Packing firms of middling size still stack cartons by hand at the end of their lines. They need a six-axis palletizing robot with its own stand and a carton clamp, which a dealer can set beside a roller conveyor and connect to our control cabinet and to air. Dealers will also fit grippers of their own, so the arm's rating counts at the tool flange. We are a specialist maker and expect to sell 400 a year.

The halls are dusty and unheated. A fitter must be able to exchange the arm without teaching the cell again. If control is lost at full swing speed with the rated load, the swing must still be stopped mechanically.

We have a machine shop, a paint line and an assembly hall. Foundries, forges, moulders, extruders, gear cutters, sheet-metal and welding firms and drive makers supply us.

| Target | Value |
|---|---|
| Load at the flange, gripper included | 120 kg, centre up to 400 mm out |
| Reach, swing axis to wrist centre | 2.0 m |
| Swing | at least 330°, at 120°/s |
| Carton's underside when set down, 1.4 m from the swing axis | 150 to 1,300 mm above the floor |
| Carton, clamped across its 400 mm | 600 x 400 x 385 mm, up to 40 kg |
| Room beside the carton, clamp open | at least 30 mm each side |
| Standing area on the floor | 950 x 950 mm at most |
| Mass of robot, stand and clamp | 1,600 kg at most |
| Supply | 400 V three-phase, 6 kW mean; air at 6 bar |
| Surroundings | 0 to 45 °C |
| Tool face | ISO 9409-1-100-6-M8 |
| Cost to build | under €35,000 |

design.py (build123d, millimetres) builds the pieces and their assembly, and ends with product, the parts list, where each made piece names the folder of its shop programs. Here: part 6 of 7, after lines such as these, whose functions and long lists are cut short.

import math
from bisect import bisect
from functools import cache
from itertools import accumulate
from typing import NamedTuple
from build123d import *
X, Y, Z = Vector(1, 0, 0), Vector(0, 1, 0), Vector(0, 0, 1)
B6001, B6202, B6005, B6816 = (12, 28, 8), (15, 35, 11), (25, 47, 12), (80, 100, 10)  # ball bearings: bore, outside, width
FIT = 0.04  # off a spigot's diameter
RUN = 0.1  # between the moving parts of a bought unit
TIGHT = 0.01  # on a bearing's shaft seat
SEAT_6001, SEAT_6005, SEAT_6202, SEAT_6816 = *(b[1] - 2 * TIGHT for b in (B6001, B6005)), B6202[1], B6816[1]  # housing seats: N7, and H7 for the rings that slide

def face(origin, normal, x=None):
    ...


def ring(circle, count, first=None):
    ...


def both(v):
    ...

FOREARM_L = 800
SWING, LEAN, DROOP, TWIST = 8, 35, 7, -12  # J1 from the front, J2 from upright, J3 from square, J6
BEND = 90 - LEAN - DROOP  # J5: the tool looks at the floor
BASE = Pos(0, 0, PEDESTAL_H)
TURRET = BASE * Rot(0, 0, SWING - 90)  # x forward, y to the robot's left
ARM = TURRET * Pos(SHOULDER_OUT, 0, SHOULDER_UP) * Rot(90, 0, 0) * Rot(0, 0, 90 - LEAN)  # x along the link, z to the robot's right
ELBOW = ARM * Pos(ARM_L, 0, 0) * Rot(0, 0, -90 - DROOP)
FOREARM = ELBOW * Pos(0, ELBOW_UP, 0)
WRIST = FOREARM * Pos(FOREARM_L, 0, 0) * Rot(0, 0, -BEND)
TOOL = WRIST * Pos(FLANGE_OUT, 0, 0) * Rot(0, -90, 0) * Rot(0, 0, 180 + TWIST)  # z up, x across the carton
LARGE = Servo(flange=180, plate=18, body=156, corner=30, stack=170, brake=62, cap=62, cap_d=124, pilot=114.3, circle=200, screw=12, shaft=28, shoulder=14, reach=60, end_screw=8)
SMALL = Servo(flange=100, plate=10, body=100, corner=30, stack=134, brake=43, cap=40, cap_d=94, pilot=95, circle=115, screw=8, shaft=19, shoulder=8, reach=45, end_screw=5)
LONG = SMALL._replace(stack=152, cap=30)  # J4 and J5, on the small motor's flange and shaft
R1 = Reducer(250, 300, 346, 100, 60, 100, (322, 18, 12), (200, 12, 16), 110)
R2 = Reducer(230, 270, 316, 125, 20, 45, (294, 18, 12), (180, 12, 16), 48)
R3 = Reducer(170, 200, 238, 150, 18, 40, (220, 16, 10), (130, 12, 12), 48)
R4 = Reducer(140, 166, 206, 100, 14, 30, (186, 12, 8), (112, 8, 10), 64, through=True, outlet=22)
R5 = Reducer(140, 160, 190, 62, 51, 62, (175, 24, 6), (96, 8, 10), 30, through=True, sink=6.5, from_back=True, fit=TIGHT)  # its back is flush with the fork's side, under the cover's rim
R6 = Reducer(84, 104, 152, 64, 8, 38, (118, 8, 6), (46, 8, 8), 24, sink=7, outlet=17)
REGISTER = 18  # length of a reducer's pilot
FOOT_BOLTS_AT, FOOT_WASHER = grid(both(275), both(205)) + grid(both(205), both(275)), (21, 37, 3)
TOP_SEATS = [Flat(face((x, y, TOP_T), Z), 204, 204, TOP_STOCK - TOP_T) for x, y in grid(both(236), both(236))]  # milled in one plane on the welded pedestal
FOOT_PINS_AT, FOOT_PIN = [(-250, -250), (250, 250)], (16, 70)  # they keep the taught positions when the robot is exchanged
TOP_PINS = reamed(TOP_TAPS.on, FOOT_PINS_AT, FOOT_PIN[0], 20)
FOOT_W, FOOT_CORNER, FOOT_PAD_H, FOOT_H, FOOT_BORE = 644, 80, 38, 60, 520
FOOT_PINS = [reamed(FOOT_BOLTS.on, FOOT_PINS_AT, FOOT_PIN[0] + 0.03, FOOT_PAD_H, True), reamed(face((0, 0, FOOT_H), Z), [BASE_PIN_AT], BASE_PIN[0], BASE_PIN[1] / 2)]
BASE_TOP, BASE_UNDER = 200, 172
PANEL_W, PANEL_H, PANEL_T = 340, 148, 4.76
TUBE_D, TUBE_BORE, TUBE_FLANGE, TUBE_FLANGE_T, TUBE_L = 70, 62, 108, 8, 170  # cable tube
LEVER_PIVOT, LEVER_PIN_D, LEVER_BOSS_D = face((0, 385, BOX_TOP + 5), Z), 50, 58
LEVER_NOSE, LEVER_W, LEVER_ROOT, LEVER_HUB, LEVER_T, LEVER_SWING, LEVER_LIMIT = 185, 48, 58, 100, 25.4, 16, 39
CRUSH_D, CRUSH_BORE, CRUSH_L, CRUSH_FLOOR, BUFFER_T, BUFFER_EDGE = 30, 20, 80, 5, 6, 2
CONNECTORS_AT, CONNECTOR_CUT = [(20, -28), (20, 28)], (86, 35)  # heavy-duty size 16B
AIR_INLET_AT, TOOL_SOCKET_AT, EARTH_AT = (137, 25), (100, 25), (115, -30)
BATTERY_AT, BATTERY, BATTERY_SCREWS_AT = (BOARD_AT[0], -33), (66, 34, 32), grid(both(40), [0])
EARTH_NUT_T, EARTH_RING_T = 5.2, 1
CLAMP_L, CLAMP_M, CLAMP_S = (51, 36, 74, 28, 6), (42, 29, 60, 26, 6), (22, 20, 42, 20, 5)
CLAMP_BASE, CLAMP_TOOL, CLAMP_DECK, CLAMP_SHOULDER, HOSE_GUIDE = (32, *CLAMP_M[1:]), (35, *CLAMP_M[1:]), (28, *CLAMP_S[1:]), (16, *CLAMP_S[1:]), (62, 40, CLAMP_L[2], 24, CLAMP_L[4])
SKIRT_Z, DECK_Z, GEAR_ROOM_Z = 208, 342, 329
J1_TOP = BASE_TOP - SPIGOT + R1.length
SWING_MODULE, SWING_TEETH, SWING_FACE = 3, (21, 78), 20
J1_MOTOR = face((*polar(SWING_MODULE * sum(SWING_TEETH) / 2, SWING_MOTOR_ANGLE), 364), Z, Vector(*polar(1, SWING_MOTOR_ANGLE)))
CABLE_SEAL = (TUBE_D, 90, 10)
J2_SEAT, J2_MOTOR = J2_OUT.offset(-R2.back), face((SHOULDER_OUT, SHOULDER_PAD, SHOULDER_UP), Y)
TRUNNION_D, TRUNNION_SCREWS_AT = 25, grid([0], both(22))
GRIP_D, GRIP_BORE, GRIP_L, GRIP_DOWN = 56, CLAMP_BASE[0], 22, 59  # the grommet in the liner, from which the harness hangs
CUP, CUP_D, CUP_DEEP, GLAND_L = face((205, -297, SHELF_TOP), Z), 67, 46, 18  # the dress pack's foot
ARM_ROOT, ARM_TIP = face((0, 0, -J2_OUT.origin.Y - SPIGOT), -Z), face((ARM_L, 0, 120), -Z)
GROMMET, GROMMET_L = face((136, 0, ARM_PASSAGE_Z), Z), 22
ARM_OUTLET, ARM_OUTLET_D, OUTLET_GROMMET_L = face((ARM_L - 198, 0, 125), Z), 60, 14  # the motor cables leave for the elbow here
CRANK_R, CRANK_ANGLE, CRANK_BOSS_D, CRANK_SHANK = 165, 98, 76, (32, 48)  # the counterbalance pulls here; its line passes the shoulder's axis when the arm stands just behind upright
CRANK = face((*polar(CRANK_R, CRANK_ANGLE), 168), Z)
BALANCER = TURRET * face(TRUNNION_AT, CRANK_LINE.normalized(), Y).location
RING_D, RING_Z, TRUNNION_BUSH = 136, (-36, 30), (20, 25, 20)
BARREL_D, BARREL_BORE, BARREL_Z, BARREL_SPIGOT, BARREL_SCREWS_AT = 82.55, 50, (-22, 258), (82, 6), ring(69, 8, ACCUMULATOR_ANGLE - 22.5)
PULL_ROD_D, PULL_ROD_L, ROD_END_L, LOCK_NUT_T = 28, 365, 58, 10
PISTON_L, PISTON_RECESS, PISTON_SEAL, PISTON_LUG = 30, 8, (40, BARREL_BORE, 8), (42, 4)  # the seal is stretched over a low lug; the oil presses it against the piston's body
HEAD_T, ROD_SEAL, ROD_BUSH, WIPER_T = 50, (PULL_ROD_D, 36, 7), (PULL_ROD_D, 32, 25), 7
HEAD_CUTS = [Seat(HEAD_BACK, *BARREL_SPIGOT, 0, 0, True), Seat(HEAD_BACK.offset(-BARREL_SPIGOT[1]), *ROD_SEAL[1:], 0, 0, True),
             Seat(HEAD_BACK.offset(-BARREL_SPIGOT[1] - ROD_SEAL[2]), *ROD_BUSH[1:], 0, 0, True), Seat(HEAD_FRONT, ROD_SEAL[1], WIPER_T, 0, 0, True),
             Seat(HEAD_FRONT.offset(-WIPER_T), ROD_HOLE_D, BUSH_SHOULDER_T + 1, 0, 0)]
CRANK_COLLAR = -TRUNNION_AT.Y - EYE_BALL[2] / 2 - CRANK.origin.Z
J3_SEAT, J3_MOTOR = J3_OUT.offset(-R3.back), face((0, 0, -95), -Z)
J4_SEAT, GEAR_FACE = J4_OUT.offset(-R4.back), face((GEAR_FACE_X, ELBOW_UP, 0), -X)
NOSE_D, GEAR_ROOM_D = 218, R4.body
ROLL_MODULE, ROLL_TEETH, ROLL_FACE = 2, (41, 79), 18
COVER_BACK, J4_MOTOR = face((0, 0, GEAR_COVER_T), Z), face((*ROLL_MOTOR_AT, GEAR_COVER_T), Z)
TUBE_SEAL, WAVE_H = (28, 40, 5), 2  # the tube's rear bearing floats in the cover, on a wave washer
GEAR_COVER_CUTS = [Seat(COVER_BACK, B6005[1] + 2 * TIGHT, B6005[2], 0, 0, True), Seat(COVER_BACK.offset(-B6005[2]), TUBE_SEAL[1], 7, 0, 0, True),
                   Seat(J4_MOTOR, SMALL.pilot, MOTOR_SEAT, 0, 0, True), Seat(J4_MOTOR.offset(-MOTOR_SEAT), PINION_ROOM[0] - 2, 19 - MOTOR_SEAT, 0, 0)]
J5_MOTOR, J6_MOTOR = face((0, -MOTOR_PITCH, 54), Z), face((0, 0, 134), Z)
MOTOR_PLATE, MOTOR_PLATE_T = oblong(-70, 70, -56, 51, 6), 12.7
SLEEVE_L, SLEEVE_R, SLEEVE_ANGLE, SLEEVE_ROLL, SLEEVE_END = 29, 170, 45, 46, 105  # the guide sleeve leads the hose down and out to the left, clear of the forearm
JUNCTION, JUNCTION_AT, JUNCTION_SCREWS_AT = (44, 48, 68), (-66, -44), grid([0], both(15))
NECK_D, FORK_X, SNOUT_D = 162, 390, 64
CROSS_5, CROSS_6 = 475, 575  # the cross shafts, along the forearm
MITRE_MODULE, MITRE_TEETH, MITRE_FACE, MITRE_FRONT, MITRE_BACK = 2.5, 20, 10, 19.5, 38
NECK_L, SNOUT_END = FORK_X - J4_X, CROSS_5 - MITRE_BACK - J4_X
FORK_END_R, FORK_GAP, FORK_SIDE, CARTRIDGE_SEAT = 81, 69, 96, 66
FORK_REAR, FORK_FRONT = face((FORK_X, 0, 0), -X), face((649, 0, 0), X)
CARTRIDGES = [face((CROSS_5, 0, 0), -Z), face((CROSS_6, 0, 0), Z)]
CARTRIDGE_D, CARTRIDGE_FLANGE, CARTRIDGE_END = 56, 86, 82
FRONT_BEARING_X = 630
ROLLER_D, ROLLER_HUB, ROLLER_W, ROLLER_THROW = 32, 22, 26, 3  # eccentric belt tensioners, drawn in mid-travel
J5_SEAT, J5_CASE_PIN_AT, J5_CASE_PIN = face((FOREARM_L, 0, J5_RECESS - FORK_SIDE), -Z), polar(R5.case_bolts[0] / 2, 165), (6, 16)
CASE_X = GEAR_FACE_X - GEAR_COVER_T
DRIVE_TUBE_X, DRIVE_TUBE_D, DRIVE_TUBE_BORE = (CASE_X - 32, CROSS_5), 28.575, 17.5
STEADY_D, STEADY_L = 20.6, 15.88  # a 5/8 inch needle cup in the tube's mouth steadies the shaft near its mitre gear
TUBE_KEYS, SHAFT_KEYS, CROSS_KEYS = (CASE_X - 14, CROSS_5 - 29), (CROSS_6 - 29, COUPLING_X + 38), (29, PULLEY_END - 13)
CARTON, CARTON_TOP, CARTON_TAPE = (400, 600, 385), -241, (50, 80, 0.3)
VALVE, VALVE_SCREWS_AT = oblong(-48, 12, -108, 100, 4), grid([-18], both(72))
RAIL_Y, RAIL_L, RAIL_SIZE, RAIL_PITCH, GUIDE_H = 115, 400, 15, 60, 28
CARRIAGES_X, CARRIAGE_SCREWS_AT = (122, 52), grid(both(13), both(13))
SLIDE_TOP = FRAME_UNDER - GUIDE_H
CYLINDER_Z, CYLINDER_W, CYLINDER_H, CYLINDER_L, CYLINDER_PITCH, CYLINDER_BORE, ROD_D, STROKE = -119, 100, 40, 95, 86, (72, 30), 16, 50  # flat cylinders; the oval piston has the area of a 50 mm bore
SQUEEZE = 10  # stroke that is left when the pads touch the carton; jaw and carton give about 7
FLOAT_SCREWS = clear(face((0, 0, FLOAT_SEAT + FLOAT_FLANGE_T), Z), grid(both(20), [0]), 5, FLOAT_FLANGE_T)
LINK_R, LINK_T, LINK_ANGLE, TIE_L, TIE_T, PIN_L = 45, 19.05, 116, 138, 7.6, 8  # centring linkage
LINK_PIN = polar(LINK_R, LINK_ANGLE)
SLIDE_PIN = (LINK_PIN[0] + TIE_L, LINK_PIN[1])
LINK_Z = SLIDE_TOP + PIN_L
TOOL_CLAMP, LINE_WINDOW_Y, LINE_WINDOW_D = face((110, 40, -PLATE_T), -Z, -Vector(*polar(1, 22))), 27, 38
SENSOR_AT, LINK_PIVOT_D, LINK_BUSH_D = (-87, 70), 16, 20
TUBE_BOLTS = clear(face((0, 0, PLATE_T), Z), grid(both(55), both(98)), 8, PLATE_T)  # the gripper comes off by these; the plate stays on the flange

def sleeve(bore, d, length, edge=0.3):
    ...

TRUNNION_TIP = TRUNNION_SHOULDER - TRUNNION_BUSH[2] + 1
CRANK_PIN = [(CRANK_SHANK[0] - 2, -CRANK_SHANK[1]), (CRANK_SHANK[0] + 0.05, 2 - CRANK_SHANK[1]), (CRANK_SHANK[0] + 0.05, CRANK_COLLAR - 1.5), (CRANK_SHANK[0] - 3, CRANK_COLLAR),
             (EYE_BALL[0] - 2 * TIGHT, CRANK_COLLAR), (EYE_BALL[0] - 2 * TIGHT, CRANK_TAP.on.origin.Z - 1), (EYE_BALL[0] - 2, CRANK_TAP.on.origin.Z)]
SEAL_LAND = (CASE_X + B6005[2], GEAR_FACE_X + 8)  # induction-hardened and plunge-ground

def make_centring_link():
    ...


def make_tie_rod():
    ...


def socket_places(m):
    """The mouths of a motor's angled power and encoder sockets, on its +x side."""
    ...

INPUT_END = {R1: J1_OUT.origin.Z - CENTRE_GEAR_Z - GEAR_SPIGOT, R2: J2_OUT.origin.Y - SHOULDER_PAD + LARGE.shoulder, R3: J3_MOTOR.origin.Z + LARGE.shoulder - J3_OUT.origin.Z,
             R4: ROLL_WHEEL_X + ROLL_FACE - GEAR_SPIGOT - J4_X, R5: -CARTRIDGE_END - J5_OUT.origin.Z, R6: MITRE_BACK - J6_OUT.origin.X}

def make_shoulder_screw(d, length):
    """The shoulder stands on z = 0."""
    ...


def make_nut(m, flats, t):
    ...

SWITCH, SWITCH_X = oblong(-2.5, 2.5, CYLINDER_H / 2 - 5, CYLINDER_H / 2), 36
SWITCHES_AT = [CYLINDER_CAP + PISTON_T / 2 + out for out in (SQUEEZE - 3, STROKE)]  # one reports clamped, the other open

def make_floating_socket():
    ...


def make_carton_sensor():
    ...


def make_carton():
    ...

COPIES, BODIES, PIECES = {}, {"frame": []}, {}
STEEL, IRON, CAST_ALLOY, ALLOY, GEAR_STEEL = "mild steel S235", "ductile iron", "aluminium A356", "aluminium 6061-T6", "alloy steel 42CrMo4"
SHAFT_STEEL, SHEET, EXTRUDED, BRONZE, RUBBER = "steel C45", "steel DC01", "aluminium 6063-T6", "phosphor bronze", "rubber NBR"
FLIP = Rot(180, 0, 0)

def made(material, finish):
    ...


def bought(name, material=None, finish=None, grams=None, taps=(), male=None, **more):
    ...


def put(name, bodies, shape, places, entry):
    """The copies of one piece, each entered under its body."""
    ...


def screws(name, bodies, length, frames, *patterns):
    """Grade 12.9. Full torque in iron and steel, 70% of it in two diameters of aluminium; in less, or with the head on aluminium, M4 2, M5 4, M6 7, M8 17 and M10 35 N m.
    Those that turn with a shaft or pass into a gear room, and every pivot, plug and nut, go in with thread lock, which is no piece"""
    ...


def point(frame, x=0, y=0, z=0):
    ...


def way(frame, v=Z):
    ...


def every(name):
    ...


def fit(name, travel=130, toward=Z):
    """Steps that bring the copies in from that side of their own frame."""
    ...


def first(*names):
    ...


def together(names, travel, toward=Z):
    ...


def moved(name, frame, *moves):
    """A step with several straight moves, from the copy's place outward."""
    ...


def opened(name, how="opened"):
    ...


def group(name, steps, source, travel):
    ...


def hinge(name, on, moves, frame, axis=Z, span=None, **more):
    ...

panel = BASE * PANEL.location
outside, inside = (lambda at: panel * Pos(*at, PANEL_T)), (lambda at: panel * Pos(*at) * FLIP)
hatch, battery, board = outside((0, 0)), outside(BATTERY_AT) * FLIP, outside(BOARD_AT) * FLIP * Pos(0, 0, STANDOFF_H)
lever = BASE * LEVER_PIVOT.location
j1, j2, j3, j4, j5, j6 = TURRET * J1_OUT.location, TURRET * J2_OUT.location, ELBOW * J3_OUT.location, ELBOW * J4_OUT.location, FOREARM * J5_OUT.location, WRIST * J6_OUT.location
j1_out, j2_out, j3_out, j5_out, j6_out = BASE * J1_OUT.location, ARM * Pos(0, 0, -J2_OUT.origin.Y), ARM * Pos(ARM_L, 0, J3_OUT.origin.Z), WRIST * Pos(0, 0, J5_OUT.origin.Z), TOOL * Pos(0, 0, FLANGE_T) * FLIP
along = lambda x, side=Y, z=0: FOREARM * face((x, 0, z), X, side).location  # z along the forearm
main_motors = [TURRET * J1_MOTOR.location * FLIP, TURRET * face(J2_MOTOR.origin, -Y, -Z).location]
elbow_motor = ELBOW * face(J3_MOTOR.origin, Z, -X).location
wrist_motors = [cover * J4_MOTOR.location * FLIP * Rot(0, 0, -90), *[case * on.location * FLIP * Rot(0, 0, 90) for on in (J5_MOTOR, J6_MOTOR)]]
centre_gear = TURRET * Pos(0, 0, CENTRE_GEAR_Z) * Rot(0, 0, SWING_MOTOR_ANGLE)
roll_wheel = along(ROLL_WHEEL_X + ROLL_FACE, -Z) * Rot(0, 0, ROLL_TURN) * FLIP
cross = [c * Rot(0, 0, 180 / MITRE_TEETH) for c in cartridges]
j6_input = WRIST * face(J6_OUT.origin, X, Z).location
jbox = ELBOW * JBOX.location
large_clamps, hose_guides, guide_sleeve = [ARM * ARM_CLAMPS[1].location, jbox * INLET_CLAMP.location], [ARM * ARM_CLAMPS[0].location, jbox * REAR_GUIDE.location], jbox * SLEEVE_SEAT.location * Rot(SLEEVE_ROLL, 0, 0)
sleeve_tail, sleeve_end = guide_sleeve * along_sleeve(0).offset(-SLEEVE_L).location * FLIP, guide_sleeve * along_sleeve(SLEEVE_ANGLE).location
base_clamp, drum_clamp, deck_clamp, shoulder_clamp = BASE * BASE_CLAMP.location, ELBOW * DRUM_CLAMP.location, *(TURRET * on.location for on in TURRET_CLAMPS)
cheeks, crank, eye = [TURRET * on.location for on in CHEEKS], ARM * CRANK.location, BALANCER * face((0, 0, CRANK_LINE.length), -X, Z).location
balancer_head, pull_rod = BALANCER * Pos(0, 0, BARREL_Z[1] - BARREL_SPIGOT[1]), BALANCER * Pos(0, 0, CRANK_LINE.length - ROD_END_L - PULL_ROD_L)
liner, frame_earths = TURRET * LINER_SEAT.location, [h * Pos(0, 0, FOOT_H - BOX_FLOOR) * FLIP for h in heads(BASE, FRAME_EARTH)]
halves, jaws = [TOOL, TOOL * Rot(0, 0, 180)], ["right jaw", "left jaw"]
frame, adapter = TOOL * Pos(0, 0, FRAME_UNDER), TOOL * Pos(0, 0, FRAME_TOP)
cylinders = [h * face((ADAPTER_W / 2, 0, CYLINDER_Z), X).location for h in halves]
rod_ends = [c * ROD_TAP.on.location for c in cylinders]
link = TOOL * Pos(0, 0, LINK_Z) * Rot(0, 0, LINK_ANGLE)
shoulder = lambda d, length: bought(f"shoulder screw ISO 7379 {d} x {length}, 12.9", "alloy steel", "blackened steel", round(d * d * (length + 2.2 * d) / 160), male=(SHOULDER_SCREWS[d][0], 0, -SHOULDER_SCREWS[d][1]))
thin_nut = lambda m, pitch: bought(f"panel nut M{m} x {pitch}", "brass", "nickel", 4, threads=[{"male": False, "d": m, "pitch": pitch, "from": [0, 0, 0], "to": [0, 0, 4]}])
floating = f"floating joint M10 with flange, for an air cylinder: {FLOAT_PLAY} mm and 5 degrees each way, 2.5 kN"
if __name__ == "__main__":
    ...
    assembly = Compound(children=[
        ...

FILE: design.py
        *put("Floating joint socket", jaws, make_floating_socket(), rod_ends, bought(floating, "steel", "zinc steel", 155)),  # Floating joint socket
        *screws("Floating joint screw", jaws, 16, rod_ends, FLOAT_SCREWS),  # Floating joint screw
        *put("Centring link", "centring link", make_centring_link(), link, made(ALLOY, "aluminium")),  # Centring link
        *put("Link bush", "centring link", sleeve(LINK_PIVOT_D, LINK_BUSH_D + 0.04, 16), link * Pos(0, 0, 1), bought("sintered bronze bush 16 x 20 x 16", "sintered bronze", "bronze", 12)),  # Link bush
        *put("Link pivot", "tool", make_shoulder_screw(LINK_PIVOT_D, 20), frame * FLIP, shoulder(LINK_PIVOT_D, 20)),  # Link pivot
        *put("Tie rod", ["right tie rod", "left tie rod"], make_tie_rod(), [h * Pos(*LINK_PIN, SLIDE_TOP + (PIN_L - TIE_T) / 2) for h in halves], made(BRONZE, "bronze")),  # Tie rod
        *put("Tie pin", ["centring link"] * 2 + jaws, make_shoulder_screw(8, PIN_L), [h * Pos(*LINK_PIN, LINK_Z) * FLIP for h in halves] + [h * Pos(*SLIDE_PIN, SLIDE_TOP) for h in halves], shoulder(8, PIN_L)),  # Tie pin
        *put("Carton sensor", "tool", make_carton_sensor(), adapter * Pos(*SENSOR_AT), bought("diffuse photoelectric sensor M12 x 1, 24 V PNP, with lead and upper nut", "brass", "nickel", 25, male=(12, 0, -38, 1))),  # Carton sensor
        *put("Sensor nut", "tool", make_nut(12, 17, 4), frame * Pos(*SENSOR_AT) * FLIP, thin_nut(12, 1)),  # Sensor nut
        *put("Carton", "tool", make_carton(), TOOL * Pos(0, 0, CARTON_TOP - CARTON[2] / 2), bought("filled carton 600 x 400 x 385", "card", "#b99f88 paint", 8000, prop=True)),  # Carton
    ])

    reducer = lambda j: [f"{j} reducer {p}-1" for p in ("case", "output", "input")[:2 if j in ("J2", "J3") else 3]]
    sealed_reducer = lambda j: first(*reducer(j)) + opened(f"{j} O-ring-1")
    motor = lambda kind, k: [f"{kind} motor {p}-{k}" for p in ("stator", "rotor", "brake", "encoder")]
    bearing = lambda kind, k, travel=60: together([f"{kind} bearing inner-{k}", f"{kind} bearing outer-{k}"], travel, -Z)
    some = lambda name, a, b, travel=60: together([f"{name}-{k}" for k in range(a, b + 1)], travel)
    off_axis = lambda c: Vector(0, *tuple((FOREARM.inverse() * COPIES[c]).position)[1:])

    round_neck = lambda name: [s for c in every(name) for s in moved(c, FOREARM, X * 44, off_axis(c))]
    hub_end = lambda k: fit(f"Hub retainer-{k}", 20) + fit(f"Hub screw-{k}", 20)
    geared_motor = lambda j, kind, k: group(f"{j} motor", first(*motor(kind, 1)) + fit(f"{j} reducer input", 60) + fit(f"Input gear screw-{k}", 120), way(COPIES[f"{kind} motor stator-1"], -Z), 180)

    def cartridge(k):
        pinion_shaft = first(f"Cross shaft-{k}") + fit(f"Shaft key-{2 * k - 1}", 20, X) + fit(f"Mitre gear-{k}", 110) + fit(f"Mitre shim-{k}", 100)
        steps = (first(f"Bearing cartridge-{k}") + bearing("Shaft", 2 * k - 1) + fit(f"Bearing spacer-{k}", 50) + fit(f"Cartridge wave washer-{k}", 40) + bearing("Shaft", 2 * k)
                 + group(f"cross shaft {k}", pinion_shaft, way(cross[k - 1], -Z), 100) + fit(f"Seal ring-{k}", 50) + fit(f"Shaft seal-{k}", 50, -Z) + fit(f"Shaft key-{2 * k}", 20, X))
        return group(f"cartridge {k}", steps + bearing("Support", 1) * (k == 3), way(cross[k - 1]), 110) + some("Cartridge screw", 4 * k - 3, 4 * k)

    def flat(steps):
        """Each bench group is listed before the one that takes it."""
        out = []
        for step in steps:
            if "group" in step:
                inner = flat(step["steps"])
                out += [s for s in inner if "group" in s] + [{**step, "steps": [s for s in inner if "group" not in s]}]
            else:
                out.append(step)
        return out

    pedestal_steps = (first("Floor plate-1") + [s for c in every("Column wall") for s in fit(c, 140)] + fit("Column rib", 130, X) + fit("Gusset", 130, X) + fit("Top plate", 60) + fit("Foot dowel", 40) + fit("Foot diamond pin", 40) + fit("Floor anchor", 40))
    swing_steps = (first("Turret-1") + fit("Cable tube seal", 150) + group("J1 reducer", sealed_reducer("J1") + fit("Centre gear", 40) + fit("Centre gear screw", 40), way(TURRET, -Z), 140) + fit("J1 case screw")
                   + group("base", first("Base-1") + fit("Carrier O-ring", 20, -Z) + fit("Base clamp", 200, -X) + [{"put": [f"Hose clamp screw-{k}"], "path": [[0, 0, 75], [0, 200, 0]]} for k in (7, 8)]
                           + fit("Frame earth stud", 40) + [s for k in range(3, 7) for s in fit(f"Earth nut-{k}", 20)] + [s for k in (1, 2) for s in fit(f"Crush cup-{k}", 30) + fit(f"Crush cup screw-{k}", CRUSH_L + 45)] + fit("J1 buffer", 20) + fit("Grease plug-15", 20)
                           + fit("Stop lever", 50) + fit("Lever washer", 30) + fit("Lever screw", 60), way(BASE, -Z), 90)
                   + fit("J1 output screw", 180) + fit("Cable tube O-ring", 150, -Z) + fit("Cable tube", 300, -Z) + fit("Cable tube screw", 150) + group("foot plate", first("Foot plate-1") + fit("Base dowel", 30), way(BASE, -Z), 40) + fit("Base screw")
                   + fit("Cable liner", 220) + fit("Liner screw", 30) + fit("Harness grip", 70))
    wrist_steps = (first("Wrist housing-1") + fit("Grease plug-11", 20) + fit("Output dowel-1", 50) + group("J6 reducer", sealed_reducer("J6") + fit("Mitre shim-5", 40, -Z) + fit("Shaft key-9", 20, X) + fit("Mitre gear-5", 40, -Z) + opened("Shaft circlip-3"), way(WRIST, X), 140) + fit("J6 case screw", 60) + fit("Grease plug-12", 20)
                   + group("flange", first("Tool flange-1") + fit("Output dowel-2", 30), way(TOOL, -Z), 30) + fit("J6 output screw", 50))
    neck_steps = (first("Forearm neck-1") + fit("Fork dowel", 30) + bearing("Tube", 2) + fit("Drive tube", 200, -Z) + fit("Steady bush", 20) + fit("Tube shim", 50, -Z) + fit("Tube key-2", 90, X) + fit("Tube mitre gear", 50, -Z) + opened("Tube circlip-2"))
    forearm_steps = (first("Wrist fork-1") + bearing("Front", 1, 280)
                     + group("J6 shaft", first("Drive shaft-1") + opened("Shaft circlip-1") + fit("Mitre shim-4", 120, -Z) + fit("Shaft key-7", 20, X) + fit("Mitre gear-4", 120, -Z) + opened("Shaft circlip-2"), way(FOREARM, -X), 270)
                     + fit("Shaft washer", 270) + fit("Shaft screw", 270) + fit("Bearing cap", 270) + fit("Bearing cap screw", 270) + group("neck", neck_steps, way(FOREARM, -X), 450) + fit("Fork washer", 150) + fit("Fork screw", 150)
                     + cartridge(1) + cartridge(2) + group("wrist", wrist_steps, way(WRIST, X), 260) + fit("J5 case dowel", 30) + group("J5 reducer", sealed_reducer("J5"), way(FOREARM, -Z), 90) + fit("J5 case screw", 40) + fit("J5 output screw", 90)
                     + fit("Seal ring-4", 50) + fit("Input cover O-ring", 40) + fit("Input cover", 40) + fit("Input cover screw", 30) + fit("Shaft seal-4", 40, -Z) + some("Grease plug", 13, 14, 20) + fit("Shaft key-10", 20, X)
                     + cartridge(3) + fit("Support ring", 50) + fit("Support ring screw", 30) + fit("Side pulley", 50) + [s for k in range(3, 7) for s in hub_end(k)] + opened("J5 belt-1", "wound") + opened("J6 belt-1", "wound")
                     + [s for k in (1, 2) for s in together([f"Tensioner hub-{k}", f"Tensioner roller-{k}"], 30)] + fit("Tensioner screw", 40) + fit("Side cover", 50) + fit("Side cover screw", 50)
                     + group("J4 reducer", sealed_reducer("J4"), way(FOREARM, -X), 260) + fit("J4 output screw", 190) + fit("Roll wheel", 135) + fit("Roll wheel screw", 60))
    head_steps = first("Balancer head-1") + fit("Rod bush", 60, -Z) + fit("Rod seal", 30, -Z) + fit("Rod wiper", 20) + fit("Oil plug", 20)
    piston_steps = first("Balancer piston-1") + fit("Piston seal", 30) + fit("Piston O-ring", 20) + fit("Balancer rod", 20) + fit("Piston washer", 30) + fit("Piston screw", 60)
    balancer_steps = (first("Balancer barrel-1") + fit("Barrel O-ring", 20) + group("balancer head", head_steps, way(BALANCER), 20) + fit("Head screw", 70) + group("piston", piston_steps, way(BALANCER, -Z), 460)
                      + group("trunnion ring", first("Trunnion ring-1") + fit("Trunnion bush", 30) + fit("Breather", 20), way(BALANCER, -Z), 60) + fit("Barrel screw", 40) + fit("Accumulator", 20)
                      + together(["Filling block-1", *every("Valve cap")], 20) + fit("Pressure gauge", 20) + group("rod end", first("Rod end-1", "Rod end ball-1") + fit("Lock nut", 50, -Z), way(BALANCER), 40))
    covered = [[f"Rail screw-{k}" for k in ks] for ks in ((2, 6, 9, 13), (3, 5, 10, 12))]  # by the outer carriages, and by the inner ones
    guide_steps = (first("Gripper frame-1") + [s for k in (1, 2) for s in together([f"Rail-{k}", *every("Rail carriage")[k - 1::2]], 40)] + together([c for c in every("Rail screw") if c not in sum(covered, [])], 40)
                   + [{**together(names, 40)[0], "aside": {f"Rail carriage-{k + 1}": way(halves[k // 4], X * 45) for k in aside}} for names, aside in zip(covered, ((0, 1, 4, 5), range(8)))]
                   + fit("Slide plate", 40, -Z) + fit("Carriage screw", 30) + group("link", first("Centring link-1") + fit("Link bush", 30), way(TOOL, -Z), 60) + fit("Link pivot", 60)
                   + fit("Tie rod", 30, Y) + fit("Tie pin", 60))
    gripper_steps = (first("Adapter tube-1") + fit("Valve terminal", 240, -Y) + [s for k in (1, 2) for s in together([f"Cylinder body-{k}", f"Cylinder rod-{k}"], 30)] + fit("Cylinder screw", 110) + fit("Cylinder switch", 90)
                     + group("guides", guide_steps, way(TOOL, -Z), 30) + fit("Frame screw", 70) + fit("Valve screw", 80) + fit("Carton sensor", 50) + fit("Sensor nut", 50)
                     + fit("Hanger", 30) + fit("Hanger screw", 40) + [s for k in (1, 2) for s in together([f"Floating joint stud-{k}", f"Floating joint socket-{k}"], 70)] + fit("Floating joint screw", 30)
                     + [s for k in (1, 2) for s in group(f"jaw {k}", first(f"Jaw-{k}") + fit(f"Jaw pad-{k}", 20, -Z), way(TOOL, -Z), 30)] + fit("Jaw screw", 170))
    # The endless belts are slipped over their pulleys while these go on, and are then tensioned
    arm_steps = (
        swing_steps + fit("Shelf screw", 20) + fit("Hose clamp-1", 30) + some("Hose clamp screw", 5, 6, 30) + fit("Motor O-ring-1", 20, -Z) + fit("Motor O-ring-2", 20, -Z)
        + group("J1 motor", first(*motor("Swing", 1)) + fit("Swing pinion", 60) + fit("Pinion retainer", 20) + fit("Pinion screw", 30), way(BASE), 450) + some("Motor bolt", 1, 4)
        + group("J2 reducer", sealed_reducer("J2"), way(ARM), 130) + fit("J2 case screw", 60) + fit("J2 buffer", 30) + fit("J2 buffer screw", 100)
        + group("lower arm", first("Lower arm-1") + fit("Crank pin", 60) + fit("J3 buffer", 30) + fit("J3 buffer screw", 50) + fit("Outlet grommet", 30, -Z), way(ARM), 80) + fit("J2 output screw", 200) + geared_motor("J2", "Shoulder", 1) + some("Motor bolt", 5, 8)
        + [{"group": "balancer", "steps": balancer_steps}, {"put": ["@balancer"], "turn": {"at": point(eye), "axis": way(ARM), "angle": -20}, "from": way(ARM), "travel": 200}]  # it is hung on the crank without pressure, swung down between the cheeks, and filled last
        + fit("Trunnion pin", 55) + fit("Trunnion screw", 30) + fit("Crank washer", 20) + fit("Crank screw", 30)
        + group("elbow", first("Elbow housing-1") + group("J3 reducer", sealed_reducer("J3"), way(ARM), 170) + fit("J3 case screw", 60)
                + [{"group": "gear cover", "steps": first("Gear cover-1") + fit("Tube seal", 20)}, {"put": ["@gear cover"], "path": [way(FOREARM, X * -10), way(FOREARM, Y * 280)]}] + fit("Gear cover screw", 50)
                + fit("Motor O-ring-3", 20, -Z) + geared_motor("J3", "Elbow", 2) + some("Motor bolt", 9, 12), way(ARM, -Z), 80) + fit("J3 output screw")
        + group("forearm", forearm_steps, way(FOREARM, X), 260) + round_neck("J4 case screw") + fit("Grease plug-8", 20) + [s for c in every("Nose shroud") for s in moved(c, COPIES[c], Z * 12, Y * 150)] + round_neck("Shroud screw") + fit("Wave washer", 110)
        + bearing("Tube", 1, 120) + fit("Tube key-1", 40, X) + fit("Tube pulley", 100) + opened("Tube circlip-1") + fit("Shaft key-8", 30, X) + fit("Coupling", 40, -Z) + fit("Set screw-2", 30)
        + opened("Motor belt-1", "wound") + fit("Case dowel", 30) + [{"put": ["Motor case-1"], "path": [way(FOREARM, X * -32), way(FOREARM, Y * 14), way(FOREARM, X * -90)]}]
        + [s for c, side in zip(every("Motor case screw"), (Z, Z, Y, Z, -Z, -Z)) for s in moved(c, FOREARM, X * -(54 if side == -Z else 24), side * 130)] + fit("Roll motor O-ring", 20, -Z)
        + group("J4 motor", first(*motor("Wrist", 1)) + fit("Roll pinion", 50) + hub_end(1), way(FOREARM, -X), 70) + fit("Roll motor screw", 30) + fit("Roll motor bolt", 50)
        + [{"group": "J5 motor", "steps": first(*motor("Wrist", 2)) + fit("Motor plate", 60, -Z) + some("Wrist motor screw", 1, 4, 30) + fit("Motor pulley", 50) + hub_end(2)}] + moved("@J5 motor", FOREARM, X * -27, Y * 5, X * -12, Z * -160)
        + [s for name in ("Slot washer", "Slot screw") for c in every(name)[::-1] for s in moved(c, FOREARM, X * -27, Z * -120)] + fit("Belt cover", 30) + fit("Belt cover screw", 20)
        + together(motor("Twist", 1), 70, -Z) + some("Wrist motor screw", 5, 8, 30) + fit("Set screw-1", 60)
        + [s for c in every("Grease plug")[:10] if c != "Grease plug-8" for s in fit(c, 20)] + fit("Access plug", 20) + fit("Hose gland", 30) + [{"put": ["Grommet-1"], "path": [way(ARM, X * -80), way(ARM, Z * 130)]}]
        + [s for k, c in enumerate(["Cable clamp", "Deck clamp", "Shoulder clamp"], 1) for s in fit(c, 30) + some("Cable clamp screw", 2 * k - 1, 2 * k)]
        + group("dress plate", first("Dress plate-1") + moved("Guide sleeve-1", jbox, Z * 120) + fit("Sleeve bush", 20) + fit("Protector ring", 140), way(jbox), 40)
        + fit("Hose guide", 20) + fit("Large hose clamp", 20) + fit("Large clamp screw", 20) + fit("Box tray", 40) + fit("Tray screw", 90) + fit("Junction block", 90) + fit("Junction screw", 90) + fit("Tool hose clamp-1", 90) + some("Hose clamp screw", 1, 2, 90)
        + group("connector plate", first("Connector plate-1") + fit("Main connector", 30) + fit("Signal connector", 30) + fit("Connector screw", 40) + fit("Air inlet", 30) + fit("Tool socket", 30) + fit("Panel nut", 30) + fit("Earth stud", 30)
                + fit("Earth nut-1", 30) + fit("Earth nut-2", 30), way(panel), 60) + fit("Connector plate screw", 30)  # the second nut comes off again for the ring terminal
        + group("battery cover", first("Battery cover-1") + fit("Standoff", 20) + fit("Battery board", 20) + fit("Board screw", 20) + fit("Encoder battery", 20) + fit("Battery screw", 50), way(panel), 60) + fit("Battery cover screw", 20)
        + fit("Bottom cover", 40) + fit("Bottom cover screw", 30))
    # The arm is built and wired on an open stand, where the J1 loop is formed from below; closed, it stands on its own foot and is lifted onto the pedestal
    order = flat(
        pedestal_steps + group("arm", arm_steps, way(BASE), 60) + [{"put": [c], "path": [[0, 0, 70], [x, y, 0]]} for name in ("Foot washer", "Foot bolt") for c, (x, y) in zip(every(name), FOOT_BOLTS_AT)]
        + fit("Centring ring", 30, -Z) + fit("Flange dowel", 30, -Z) + fit("Adapter plate", 30, -Z) + fit("Adapter screw", 40) + fit("Tool hose clamp-2", 60) + some("Hose clamp screw", 3, 4, 30) + fit("Hose trumpet", 20)
        + group("gripper", gripper_steps, way(TOOL, -Z), 60) + fit("Gripper bolt", 45) + [{"put": [c], "path": [way(TOOL, Z * -9), way(TOOL, Y * math.copysign(60, y))]} for c, (_, y) in zip(every("Gripper nut"), TUBE_BOLTS.at)]
        + fit("Box lid", 90) + fit("Lid screw", 20) + fit("Carton", 260, -Z))

    walls = every("Column wall")
    # Flange sealant closes the flat joints of the gear rooms (J1 case, gear cover, neck, fork, cartridges, bearing cap, J5 output, side covers); it holds nothing and isn't listed
    joins = ([[w, p, "weld"] for k, w in enumerate(walls) for p in ("Floor plate-1", "Top plate-1", walls[k - 1])]  # MAG fillet welds
             + [[g, p, "weld"] for k, g in enumerate(every("Gusset")) for p in ("Floor plate-1", walls[k // 2 * 2 + 1])] + [[r, walls[(k + 1) % 4], "weld"] for k, r in enumerate(every("Column rib"))]
             + [[f"Shaft bearing inner-{k}", f"Cross shaft-{(k + 1) // 2}", "press"] for k in range(1, 7)]
             + [[a, b, "press"] for a, b in [
                 ("Front bearing inner-1", "Drive shaft-1"), ("Front bearing outer-1", "Wrist fork-1"), ("Cable tube seal-1", "Turret-1"), ("Tube seal-1", "Gear cover-1"), ("Harness grip-1", "Cable liner-1"),
                 *zip(every("Shaft seal"), every("Bearing cartridge") + ["Input cover-1"]), ("Foot dowel-1", "Top plate-1"), ("Foot diamond pin-1", "Top plate-1"), ("Base dowel-1", "Foot plate-1"),
                 ("Fork dowel-1", "Forearm neck-1"), ("Output dowel-1", "Wrist housing-1"), ("Output dowel-2", "Tool flange-1"), ("J5 case dowel-1", "Wrist fork-1"), *zip(every("J1 buffer"), every("Crush cup")),
                 ("Tube bearing inner-1", "Drive tube-1"), ("Tube bearing inner-2", "Drive tube-1"), ("Tube bearing outer-2", "Forearm neck-1"),
                 ("Support bearing inner-1", "Bearing cartridge-3"), ("Case dowel-1", "Gear cover-1"), ("Case dowel-2", "Gear cover-1"),
                 ("Crank pin-1", "Lower arm-1"), ("Hose trumpet-1", "Tool hose clamp-2"), ("Outlet grommet-1", "Lower arm-1"), *[(c, "Trunnion ring-1") for c in every("Trunnion bush")], *[(f"Rod {c}-1", "Balancer head-1") for c in ("bush", "seal", "wiper")],
                 *[(c, "Guide sleeve-1") for c in every("Sleeve bush") + every("Protector ring")], *[(c, "Filling block-1") for c in every("Valve cap")],
                 ("Grommet-1", "Lower arm-1"), ("Hose gland-1", "Turret-1"), ("Flange dowel-1", "Tool flange-1"), ("Link bush-1", "Centring link-1"), ("Access plug-1", "Motor case-1"), ("Steady bush-1", "Drive tube-1"),
                 ("Cylinder switch-1", "Cylinder body-1"), ("Cylinder switch-2", "Cylinder body-2")]]  # each is clamped in its groove by its own small screw
             + [[f"Jaw pad-{k}", f"Jaw-{k}", "glue"] for k in (1, 2)] + [["Guide sleeve-1", "Dress plate-1", "weld"]])

    spinning = lambda name, on, place, axis=Z: hinge(name, on, name, place, axis)
    joints = [
        hinge("J1", "frame", "turret", j1 * Pos(0, 0, -R1.length / 2), -Z, [-180 - SWING, 180 - SWING]),
        hinge("J2", "turret", "lower arm", j2_out, Z, [LEAN - 95, LEAN + 50]),
        hinge("J3", "lower arm", "elbow", j3, Z, [DROOP - 78, DROOP + 210]),
        hinge("J4", "elbow", "forearm", j4, Z, [-350, 350]),
        hinge("J5", "forearm", "wrist", WRIST, Z, [BEND - 125, BEND + 125]),
        hinge("J6", "wrist", "tool", j6, Z, [TWIST - 350, TWIST + 350]),
        hinge("balancer", "turret", "balancer", BALANCER, X),
        {"name": "balancer rod", "type": "slide", "on": "balancer", "moves": "balancer rod", "at": point(balancer_head, 0, 0, HEAD_T / 2), "axis": way(BALANCER)},
        spinning("J1 input", "turret", centre_gear), spinning("J1 rotor", "turret", main_motors[0], -Z), spinning("J2 rotor", "turret", main_motors[1]), spinning("J3 rotor", "elbow", elbow_motor),
        spinning("J4 input", "elbow", roll_wheel, -Z), spinning("J4 rotor", "elbow", wrist_motors[0]),
        spinning("J5 input", "forearm", j5 * Pos(0, 0, INPUT_END[R5])), spinning("J5 cross shaft", "forearm", cross[0] * Pos(0, 0, CARTRIDGE_SEAT), -Z), spinning("J5 tube", "forearm", along(FORK_X)), spinning("J5 rotor", "elbow", wrist_motors[1]),
        spinning("J6 input", "wrist", j6_input * Pos(0, 0, -R6.length)), spinning("J6 idler", "wrist", cross[2] * Pos(0, 0, CARTRIDGE_SEAT)), spinning("J6 cross shaft", "forearm", cross[1] * Pos(0, 0, CARTRIDGE_SEAT)), spinning("J6 rotor", "forearm", along(FRONT_BEARING_X)),
        *[spinning(f"{j} roller", "forearm", place * Pos(0, 0, ROLLER_W / 2)) for j, place in zip(("J5", "J6"), rollers)],
        hinge("stop lever", "frame", "stop lever", lever, Z, list(both(LEVER_SWING))),
        *[{"name": jaw, "type": "slide", "on": "tool", "moves": jaw, "at": point(h, CARRIAGES_X[0], RAIL_Y, SLIDE_TOP), "axis": way(h, X), "range": [-SQUEEZE, STROKE - SQUEEZE]} for jaw, h in zip(jaws, halves)],
        hinge("centring link", "tool", "centring link", link),
        *[hinge(f"{side} tie rod", "centring link", f"{side} tie rod", h * Pos(*LINK_PIN, LINK_Z)) for side, h in zip(("right", "left"), halves)]]

    geared = lambda follows, drive, ratio, a, b: {"follows": follows, "drive": drive, "ratio": ratio, "between": [a, b]}
    reduced = lambda follows, j, ratio: {**geared(follows, j, ratio, f"{j} reducer input-1", f"{j} reducer output-1"), "unit": True}
    belted = lambda follows, drive, a, b, name: {"follows": follows, "drive": drive, "between": [a, b], "belt": name}
    # Each train is listed with the axes before it at rest. J4 also turns the J5 and J6 mitre gears, and J5 that of J6, by one turn a turn,
    # which the controller adds to the motors; the tension rollers run free on their belts
    couples = [
        reduced("J1 input", "J1", -35), geared("J1 rotor", "J1 input", -SWING_TEETH[1] / SWING_TEETH[0], "Swing pinion-1", "Centre gear-1"),
        reduced("J2 rotor", "J2", 171), reduced("J3 rotor", "J3", -171),
        reduced("J4 input", "J4", 67), geared("J4 rotor", "J4 input", -ROLL_TEETH[1] / ROLL_TEETH[0], "Roll pinion-1", "Roll wheel-1"),
        reduced("J5 input", "J5", 129), belted("J5 cross shaft", "J5 input", "Side pulley-1", "Side pulley-4", "J5 belt-1"),
        geared("J5 tube", "J5 cross shaft", -1, "Tube mitre gear-1", "Mitre gear-1"), belted("J5 rotor", "J5 tube", "Motor pulley-1", "Tube pulley-1", "Motor belt-1"),
        reduced("J6 input", "J6", 61), geared("J6 idler", "J6 input", -1, "Mitre gear-3", "Mitre gear-5"),
        belted("J6 cross shaft", "J6 idler", "Side pulley-2", "Side pulley-3", "J6 belt-1"), geared("J6 rotor", "J6 cross shaft", 1, "Mitre gear-4", "Mitre gear-2")]
    drive = lambda j, kind, k, rated, peak, speed, **more: {"joint": j, "by": motor(kind, k)[:2], "rated": rated, "peak": peak, "speed": speed, "brake": True, **more}

    # Supply, all from the controller's cabinet, whose two-channel stop circuit takes the torque off the drives and drops the brakes:
    #   400 V three-phase from six servo drives: J1 11 A, J2 18 A, J3 9 A, J4 and J5 7 A, J6 3.5 A, by the main connector and one jacketed, screened cable to each motor, which the gland of its plug seals and grips
    #   24 V, 6 A from six brake outputs: two cores of each motor's cable
    #   5 V, 1 A and serial data from the drives' encoder inputs: by the signal connector and three screened twisted pairs to each encoder, which also reads its motor's thermistor
    #   3.6 V, 0.4 mA from the encoder battery: by the battery board and two cores of each encoder cable
    #   24 V, 1 A from the I/O board: by the tool socket and the dress pack to the pressure switch, the valve, both jaw switches and the carton sensor
    #   air, 6 bar: from the cell's service unit, by the air inlet and the dress pack to the valve and both cylinders
    # Every screen is bonded all round, in the clamp frame of its bulkhead connector and in the shell of its plug. Protective earth goes in 6 mm2 to the base casting.
    def end(on, by, place, **more):
        return {"on": on, "by": by, "at": point(place), "out": way(place), "row": way(place, X), **more}

    def held(copy, up):
        return {"by": copy, "at": point(COPIES[copy], 0, 0, up), "along": way(COPIES[copy], X)}

    def loose(place, at, along):
        return {"at": point(place, *at), "along": way(place, Vector(along).normalized())}

    def led(place, *points):
        return [point(place, *p) for p in points]

    def cable(kind, d, a, b, cores, first=0, prefix=""):
        return {"kind": kind, "d": d, "from": a, "to": b, "cores": [[prefix * (net != "PE") + net, str(first + k + 1), str(k + 1), *rest] for k, (net, *rest) in enumerate(cores)]}

    def hose(a, b, d=8):
        return {"kind": f"black PU hose {d}x{d - 2}", "d": d, "from": a, "to": b}

    def insert(k):
        """The back of a bulkhead connector: six contacts for each axis and the frame's earth screw, laid out as an even grid"""
        back = inside(CONNECTORS_AT[k]) * Pos(0, 0, 16 - PANEL_T)
        return end(("Main connector-1", "Signal connector-1")[k], "ferrule", back, pins={str(n + 1): point(back, 11 * (n // 6 - 3), 5 * (n % 6 - 2.5)) for n in range(37)})

    def frame_earth(k):
        return {"on": f"Frame earth stud-{k + 1}", "by": "ring M6", "at": point(frame_earths[k], 0, 0, EARTH_NUT_T), "out": way(BASE, Y), "row": way(BASE)}

    def jumper(name, after, a, b, via, line):
        return {"name": name, "after": after, "ends": {"a": a, "b": b}, "runs": [["a", *via, "b"]], "cables": [line]}

    axes = [("Swing", 1, LARGE, 11, 2.5, 9.4), ("Shoulder", 1, LARGE, 18, 4, 10.6), ("Elbow", 1, LARGE, 9, 1.5, 8.2), *[("Wrist", k, LONG, 7, 1, 7.5) for k in (1, 2)], ("Twist", 1, SMALL, 3.5, 0.5, 7.2)]  # amps at rated torque (a palletizing cycle draws about half), mm2, across
    encoder_cores = [("5V", "red", 0.15), ("0V", "black", 0.15), ("SD+", "blue", 0.02), ("SD-", "violet", 0.02)]
    tool_cores = [("24V", "brown", 1), ("0V", "blue", 1), ("OPEN", "white", 0.13), ("CLOSE", "green", 0.13), ("JAW1", "yellow", 0.02), ("JAW2", "grey", 0.02), ("CARTON", "pink", 0.02), ("AIR", "red", 0.02)]
    motor_ends, motor_cables = {}, []
    for n, (kind, k, m, amps, mm2, across) in enumerate(axes, 1):
        power, signal = (COPIES[f"{kind} motor brake-{k}"] * on.location for on in socket_places(m))
        motor_ends |= {f"m{n}": end(f"{kind} motor brake-{k}", "M23 6" if m is LARGE else "M17 7", power, keyed="by length and label"), f"e{n}": end(f"{kind} motor encoder-{k}", "M12 8", signal, keyed="by length and label")}
        cores = [("U", "brown", amps), ("V", "black", amps), ("W", "grey", amps), ("PE", "green-yellow", 0), ("BR+", "red 0.5 mm2", 1), ("BR-", "blue 0.5 mm2", 1)]
        size = f"6x{mm2}" if m is SMALL else f"4x{mm2}+2x0.5 PTFE"
        motor_cables.append(cable(f"{size} screened robot cable 600 V", across, "power", f"m{n}", cores, 6 * n - 6, f"J{n} "))
        motor_cables.append(cable("6x0.14 screened twisted-pair robot cable", 5, "signal", f"e{n}", [(f"J{n} {net}", *rest) for net, *rest in encoder_cores] + [("VBAT", "orange", 0.001), ("GND", "white", 0.001)], 6 * n - 6))
    port = lambda y, z: jbox * face((JUNCTION_AT[0] + JUNCTION[0] / 2, JUNCTION_AT[1] + y, z), X).location
    valve_side = lambda y, z: TOOL * face((VALVE[1][0], LINE_WINDOW_Y + y, z), X).location
    valve_end = lambda x, z: TOOL * face((x, VALVE[2][1], z), Y).location

    harnesses = [
        {"name": "Arm", "after": "Hose clamp screw-2",
         "ends": {"power": insert(0), "signal": insert(1), "battery": {"board": "Battery board-1", "ref": "J3"}, **motor_ends,
                  "earth": frame_earth(1),
                  "io": end("Tool socket-1", "lead", inside(TOOL_SOCKET_AT) * Pos(0, 0, 14 - PANEL_T)), "air": end("Air inlet-1", "fitting", inside(AIR_INLET_AT) * Pos(0, 0, 14 - PANEL_T)),
                  "box io": end("Junction block-1", "M12 8", port(-11, 37)), "box air": end("Junction block-1", "fitting", port(-11, 17))},
         "holds": {"plate": loose(BASE, (0, 305, 105), -Y), "base": held("Base clamp-1", CLAMP_M[1]), "grip": {"by": "Harness grip-1", **loose(COPIES["Harness grip-1"], (0, 0, GRIP_L / 2), Z)}, "bore": loose(COPIES["Harness grip-1"], (0, 0, GRIP_L + 4), Z),
                   "deck": held("Deck clamp-1", CLAMP_S[1]), "rear": loose(deck_clamp, (30, 0, CLAMP_S[1]), X), "J1": loose(TURRET, (-268, 60, 385), (3, 10, 0)),
                   "shoulder": held("Shoulder clamp-1", CLAMP_S[1]), "shelf": loose(TURRET, (-214, -238, 338), (1, -1, 0)), "ring": held("Hose clamp-1", CLAMP_M[1]), "root": {"by": "Grommet-1", **loose(ARM, GROMMET.origin, X)},
                   "outlet": {"by": "Outlet grommet-1", **loose(ARM, ARM_OUTLET.offset(OUTLET_GROMMET_L / 2).origin, -Z)}, "drum": held("Cable clamp-1", CLAMP_S[1]),
                   "J3": loose(drum_clamp, (-30, 0, CLAMP_S[1]), -X), "wrist": loose(ELBOW, (-300, 110, -140), (0, 1, 0)), "foot": loose(COPIES["Hose gland-1"], (0, 0, -2), Z),
                   "cup": {"by": "Hose gland-1", **loose(COPIES["Hose gland-1"], (0, 0, GLAND_L / 2), Z)}, "arm": held("Large hose clamp-1", CLAMP_L[1]), "roof": held("Large hose clamp-2", CLAMP_L[1])},
         "runs": [["power", 111, "plate"], ["signal", 135, "plate"], {"via": ["battery", 260, *led(BASE, (110, 350, 150), (70, 320, 120), (25, 345, 110)), "plate"], "cover": "ties"}, ["earth", 115, "plate"], ["io", 190, "plate"], ["air", 210, "plate"], ["plate", 33, "base"],
                  # J1's turn is taken by one greased coil that lies free on the bottom cover and rises through the liner. Nothing holds it on the way, so it rolls, and twists by 160 degrees a metre, of the 190 that the thickest cable bears
                  {"via": ["base", 1080, *led(BASE, (-30, 185, 100), (-120, 130, 80), (-205, 30, 50), (-195, -105, 35), (-100, -170, 33), (-15, -120, 45), (3, -40, 100), (0, 0, 200)), "grip"], "cover": "braid"}, ["grip", 15, "bore"],
                  {"via": ["bore", 190, *led(TURRET, (-45, -30, 385)), "deck", 30, "rear"], "cover": "ties"},
                  {"via": ["rear", 245, *led(TURRET, (-222, -92, 375), (-268, -30, 380)), "J1"], "cover": "braid"}, ["J1", 124, "m1"], ["J1", 255, *led(TURRET, (-225, 145, 440)), "e1"],
                  {"via": ["bore", 305, *led(TURRET, (0, 25, 410), (30, 100, 470)), "shoulder"], "cover": "braid"},
                  ["shoulder", 184, "m2"], ["shoulder", 290, *led(TURRET, (190, 160, 490), (270, 250, 425)), "e2"],
                  {"via": ["rear", 200, *led(TURRET, (-218, -130, 350), (-232, -185, 337)), "shelf", 117, "ring"], "cover": "braid"},
                  {"via": ["ring", 620, *led(TURRET, (10, -255, 368), (150, -240, 400), (255, -225, 470), (282, -165, 570)), "root"], "cover": "conduit 31"},
                  {"via": ["root", 675, *led(ARM, (300, 0, 140), (520, 0, 185), (690, 0, 200)), "outlet",
                           560, *led(ELBOW, (10, -205, 50), (-90, -215, 20), (-190, -130, 50), (-160, -70, 30)), "drum", 30, "J3", 330, *led(ELBOW, (-170, -50, -150), (-270, 20, -150)), "wrist"], "cover": "braid"},
                  ["J3", 175, "m3"], ["J3", 240, "e3"],
                  *[["wrist", length, name] for name, length in (("m4", 295), ("e4", 302), ("m5", 150), ("e5", 145), ("m6", 120), ("e6", 125))],
                  {"via": ["shelf", 515, *led(TURRET, (-150, -308, 332), (-60, -312, 330), (90, -297, 332), (138, -297, 303), (177, -297, 284)), "foot"], "cover": "ties"}, ["foot", 11, "cup"],
                  {"via": ["cup", 1080, *led(TURRET, (222, -300, 470), (295, -285, 605)), *led(hose_guides[0], (-30, 0, HOSE_GUIDE[1]), (30, 0, HOSE_GUIDE[1]), (280, 0, 55)), "arm",
                           1065, *led(ELBOW, (50, -10, 320), (260, 120, 405), (380, 310, 225)), "roof"], "cover": "conduit 38"},
                  ["roof", 155, "box io"], ["roof", 180, "box air"]],
         "wires": [["PE", "power.37", "earth.1", "6 mm2 flex green-yellow"], *[[net, f"battery.{pin + n}", f"signal.{6 * n + core}", f"AWG24 {colour}", 0.001] for n in range(6) for net, pin, core, colour in (("VBAT", 1, 5, "orange"), ("GND", 7, 6, "white"))]],
         "cables": [*motor_cables, cable("8x0.25 screened robot cable", 6.8, "io", "box io", tool_cores), hose("air", "box air")]},
        # The tool hose is clamped only at its ends. As the wrist winds it up, it draws length out of the loop behind the box, and its own stiffness takes the length back
        {"name": "Tool hose", "after": "Gripper nut-4",
         "ends": {"box io": end("Junction block-1", "M12 8", port(-11, 58), keyed="male and female", fitted_in_place=True), "box air": end("Junction block-1", "fitting", port(11, 58)), "box exhaust": end("Junction block-1", "fitting", port(11, 38)),
                  "valve io": end("Valve terminal-1", "lead", valve_side(-6, -56)), "valve air": end("Valve terminal-1", "fitting", valve_side(-15, -42)), "valve exhaust": end("Valve terminal-1", "fitting", valve_side(3, -42))},
         "holds": {"box": held("Tool hose clamp-1", CLAMP_M[1]), "tool": held("Tool hose clamp-2", CLAMP_M[1])},
         "runs": [["box io", 315, *led(jbox, (62, 0, 62)), "box"], ["box air", 285, *led(jbox, (30, 15, 64)), "box"], ["box exhaust", 310, *led(jbox, (44, 10, 56)), "box"], ["tool", 105, "valve io"], ["tool", 106, "valve air"], ["tool", 103, "valve exhaust"],
                  {"via": ["box", 3070, *led(jbox, (-90, 240, -160), (-230, 320, -290), (-400, 260, -230), (-400, 120, -70), (-270, 45, 12)), *led(hose_guides[1], (0, 0, 34), (-140, 0, 28)),
                           point(guide_sleeve), *led(sleeve_end, (0, 0, 0), (0, 0, SLEEVE_END)),
                           *led(TOOL, (250, 245, 370), (400, 260, 270), (520, 180, 70), (355, 80, -25)), "tool"], "cover": "dark blue sleeve 34"}],
         "cables": [cable("8x0.25 robot cable", 6.2, "box io", "valve io", tool_cores), *[{"kind": "blue PA hose 8x6", "d": 8, "from": f"box {line}", "to": f"valve {line}"} for line in ("air", "exhaust")]]},
        {"name": "Plate bond", "after": "Hose clamp screw-2", "runs": [["base", 200, "plate"]], "wires": [["PE", "base.1", "plate.1", "6 mm2 flex green-yellow"]],
         "ends": {"base": frame_earth(0), "plate": {"on": "Earth stud-1", "by": "ring M6", "at": point(inside(EARTH_AT), 0, 0, EARTH_NUT_T), "out": way(panel, -X), "row": way(panel, -Z)}}},
        jumper("Air supply", "Foot bolt-8", end("Air inlet-1", "fitting", outside(AIR_INLET_AT) * Pos(0, 0, 18)), {"by": "open", "at": [-240, 440, 10], "out": [0, 0, 1]},
               [945, *led(BASE, (-175, 490, 150), (-265, 470, 20), (-255, 445, -250))], hose("a", "b")),

        jumper("Battery lead", "Battery screw-2", end("Encoder battery-1", "lead", battery * Pos(20, 0, BATTERY[2])), {"board": "Battery board-1", "ref": "J1"}, [110],
               cable("2x0.25 cable", 3.2, "a", "b", [("CELL1", "red", 0.001), ("GND", "black", 0.001)]))]
    sensor_lead = lambda net: cable("3x0.14 cable", 3, "a", "b", [("24V", "brown", 0.03), ("0V", "blue", 0.03), (net, "black", 0.02)])
    for k, (s, x) in enumerate(((1, 2), (-1, -38)), 1):
        for name, out, z, length in (("open", 110, -78, 175 + x), ("close", 158, -96, 220 + x)):
            harnesses.append(jumper(f"Jaw {k} {name} hose", "Cylinder switch-2", end("Valve terminal-1", "fitting", valve_end(x, z)), end(f"Cylinder body-{k}", "fitting", TOOL * face((s * out, CYLINDER_W / 2, CYLINDER_Z), Y).location),
                                    [length + 60, *led(TOOL, ((x + s * out) / 2 + s * 8, 150, z))], hose("a", "b", 6)))
        harnesses.append(jumper(f"Jaw {k} switch lead", "Cylinder switch-2", end(f"Cylinder switch-{k}", "lead", cylinders[k - 1] * face((SWITCH_X, CYLINDER_H / 2, SWITCHES_AT[k - 1] + s * 11), Y).location), end("Valve terminal-1", "M8 3", valve_end(x, -48), keyed="by length and label"),
                                [280 - x, *led(TOOL, (s * 105, 90, -72), (s * 70, 170, -50))], sensor_lead(f"JAW{k}")))
    harnesses.append(jumper("Carton sensor lead", "Carton sensor-1", end("Carton sensor-1", "lead", adapter * Pos(*SENSOR_AT, 14)), end("Valve terminal-1", "M8 3", valve_end(-38, -116), keyed="by length and label"),
                            [180, *led(TOOL, (-92, 110, -108), (-70, 168, -114))], sensor_lead("CARTON")))

    def bore(on, d, **more):
        return {"at": point(on.location, 0, 0, -2.5), "d": d, "size": "H7", "position": 0.1 if d > R5.body or d == LARGE.pilot else 0.06, **more}

    def register(on, r):
        """A reducer's bore and the tapped holes round it."""
        return [bore(on, r.body)] + [{"at": point(on.location, x, y, -5), "position": 0.3} for x, y in ring(*r.case_bolts[:2])]

    def sized(d, z, size, on=Plane.XY, **more):
        """A bore or a journal round the plane's z."""
        return {"at": point(on.location, 0, 0, z), "d": round(d, 3), "size": size, **more}

    def seated(on, r):
        """A reducer's face and register, as datums."""
        return [point(on.location, r.case_bolts[0] / 2), point(on.location, r.body / 2, 0, -REGISTER / 2)]

    in_line = 0.06  # the J2 motor's pilot is cut in one set-up with its reducer's register, and lies at most 0.03 off its axis
    k6 = {12: [-0.009, 0.002], 15: [-0.009, 0.002], 25: [-0.008, 0.005], 80: [-0.008, 0.011]}  # ISO 286, from the size as drawn
    shaft_seat = lambda d, z: sized(d + TIGHT, z, k6[d])
    datums = {"Turret": seated(J2_SEAT, R2), "Elbow housing": seated(J3_SEAT, R3)}
    foot_pins = lambda h: [{"at": point(h.on.location, x, y, -10), "position": 0.1} for x, y in FOOT_PINS_AT]
    fits = {
        "Top plate": foot_pins(TOP_PINS) + [{"at": point(seat.on.location, 0, 0), "place": 0.1} for seat in TOP_SEATS],
        "Foot plate": foot_pins(FOOT_PINS[0]) + [sized(FOOT_BORE, FOOT_H - 4, "H9")],
        "Base": [bore(face((0, 0, BASE_TOP), Z), R1.out), sized(TUBE_D, BASE_UNDER + 10, "H8"), sized(FOOT_BORE - 0.4, FOOT_H - 2.5, "js9"), sized(LEVER_PIN_D - RUN, 10, "h9", LEVER_PIVOT)],
        "Stop lever": [sized(LEVER_PIN_D, LEVER_T / 2, "H9")],
        "Cable tube": [sized(TUBE_D - FIT, TUBE_L / 2, "js8")],
        "Turret": [bore(face((0, 0, J1_TOP - 8), -Z), R1.flange), bore(J1_MOTOR, LARGE.pilot), *register(J2_SEAT, R2), bore(J2_MOTOR, LARGE.pilot, position=in_line),
                   sized(CABLE_SEAL[1], GEAR_ROOM_Z + 4, "H8", position=0.1)],
        "Centre gear": [sized(R1.shaft, 2, "H7")],
        "Swing pinion": [sized(LARGE.shaft, 10, "H7")],
        "Lower arm": [bore(on, r.out, position=0.15) for on, r in ((ARM_ROOT, R2), (ARM_TIP, R3))] + [sized(CRANK_SHANK[0], -10, "H7", CRANK)],  # their places set only the arm's length, which is calibrated
        "Crank pin": [sized(CRANK_PIN[1][0], -20, "js7"), sized(CRANK_PIN[-2][0], CRANK_COLLAR + 8, "js7")],
        "Trunnion pin": [sized(TRUNNION_BUSH[0] - RUN, TRUNNION_TIP + 8, "js7"), sized(TRUNNION_D - FIT, -10, "js7")],
        "Balancer barrel": [sized(BARREL_BORE, 100, "H8", ra=0.4), sized(BARREL_SPIGOT[0] - FIT, BARREL_Z[1] - 3, "js7")],
        "Balancer head": [sized(cut.d, -3, "H8" if cut.d == ROD_SEAL[1] else "H7", cut.on) for cut in HEAD_CUTS if cut.fit],
        "Balancer piston": [sized(BARREL_BORE - RUN, 8, "js8"), sized(PULL_ROD_D, PISTON_L - 3, "H8")],
        "Balancer rod": [sized(PULL_ROD_D - FIT, PULL_ROD_L / 2, "js7", ra=0.4)],
        "Elbow housing": [*register(J3_SEAT, R3), bore(J3_MOTOR, LARGE.pilot), *register(J4_SEAT, R4)],
        "Roll wheel": [sized(R4.shaft, 2, "H7")],
        "Roll pinion": [sized(SMALL.shaft, 10, "H7")],
        "Gear cover": [bore(J4_MOTOR, SMALL.pilot), bore(COVER_BACK, GEAR_COVER_CUTS[0].d, size="JS7"), bore(GEAR_COVER_CUTS[1].on, TUBE_SEAL[1], size="H8"), sized(GEAR_ROOM_D - FIT, -1, "js7", position=0.06)],
        "Motor case": [bore(J6_MOTOR, SMALL.pilot)],
        "Motor plate": [sized(SMALL.pilot, MOTOR_PLATE_T - 2, "H7")],
        "Forearm neck": [sized(R4.out, -2, "H7"), sized(SNOUT_D - FIT, NECK_L + 10, "js7"), sized(SEAT_6005, SNOUT_END - 6, "JS7")],
        "Drive tube": [shaft_seat(25, CASE_X + 4), shaft_seat(25, CROSS_5 - MITRE_BACK - 6), sized(TUBE_SEAL[0], sum(SEAL_LAND) / 2, "h8", ra=0.4), sized(STEADY_D, DRIVE_TUBE_X[1] - 8, "H7")],
        "Drive shaft": [shaft_seat(12, FRONT_BEARING_X + 4), *[shaft_seat(15, z) for z in SHAFT_KEYS]],
        "Wrist fork": [bore(J5_SEAT, R5.body, size="H6"), bore(face((FOREARM_L, 0, CARTRIDGE_END), Z), SEAT_6816), *[bore(on.offset(CARTRIDGE_SEAT), CARTRIDGE_D) for on in CARTRIDGES],
                       bore(FORK_REAR, SNOUT_D), bore(FORK_FRONT, SEAT_6001, size="JS7")],
        "Bearing cap": [sized(B6001[1] - RUN, -5, "h9")],
        "Bearing cartridge": [sized(SEAT_6202, MITRE_BACK + 5, "H7"), sized(SEAT_6202, CARTRIDGE_END - 5, "H7"), sized(CARTRIDGE_D - FIT, CARTRIDGE_SEAT - 10, "js7"), shaft_seat(80, CARTRIDGE_END - 5)],
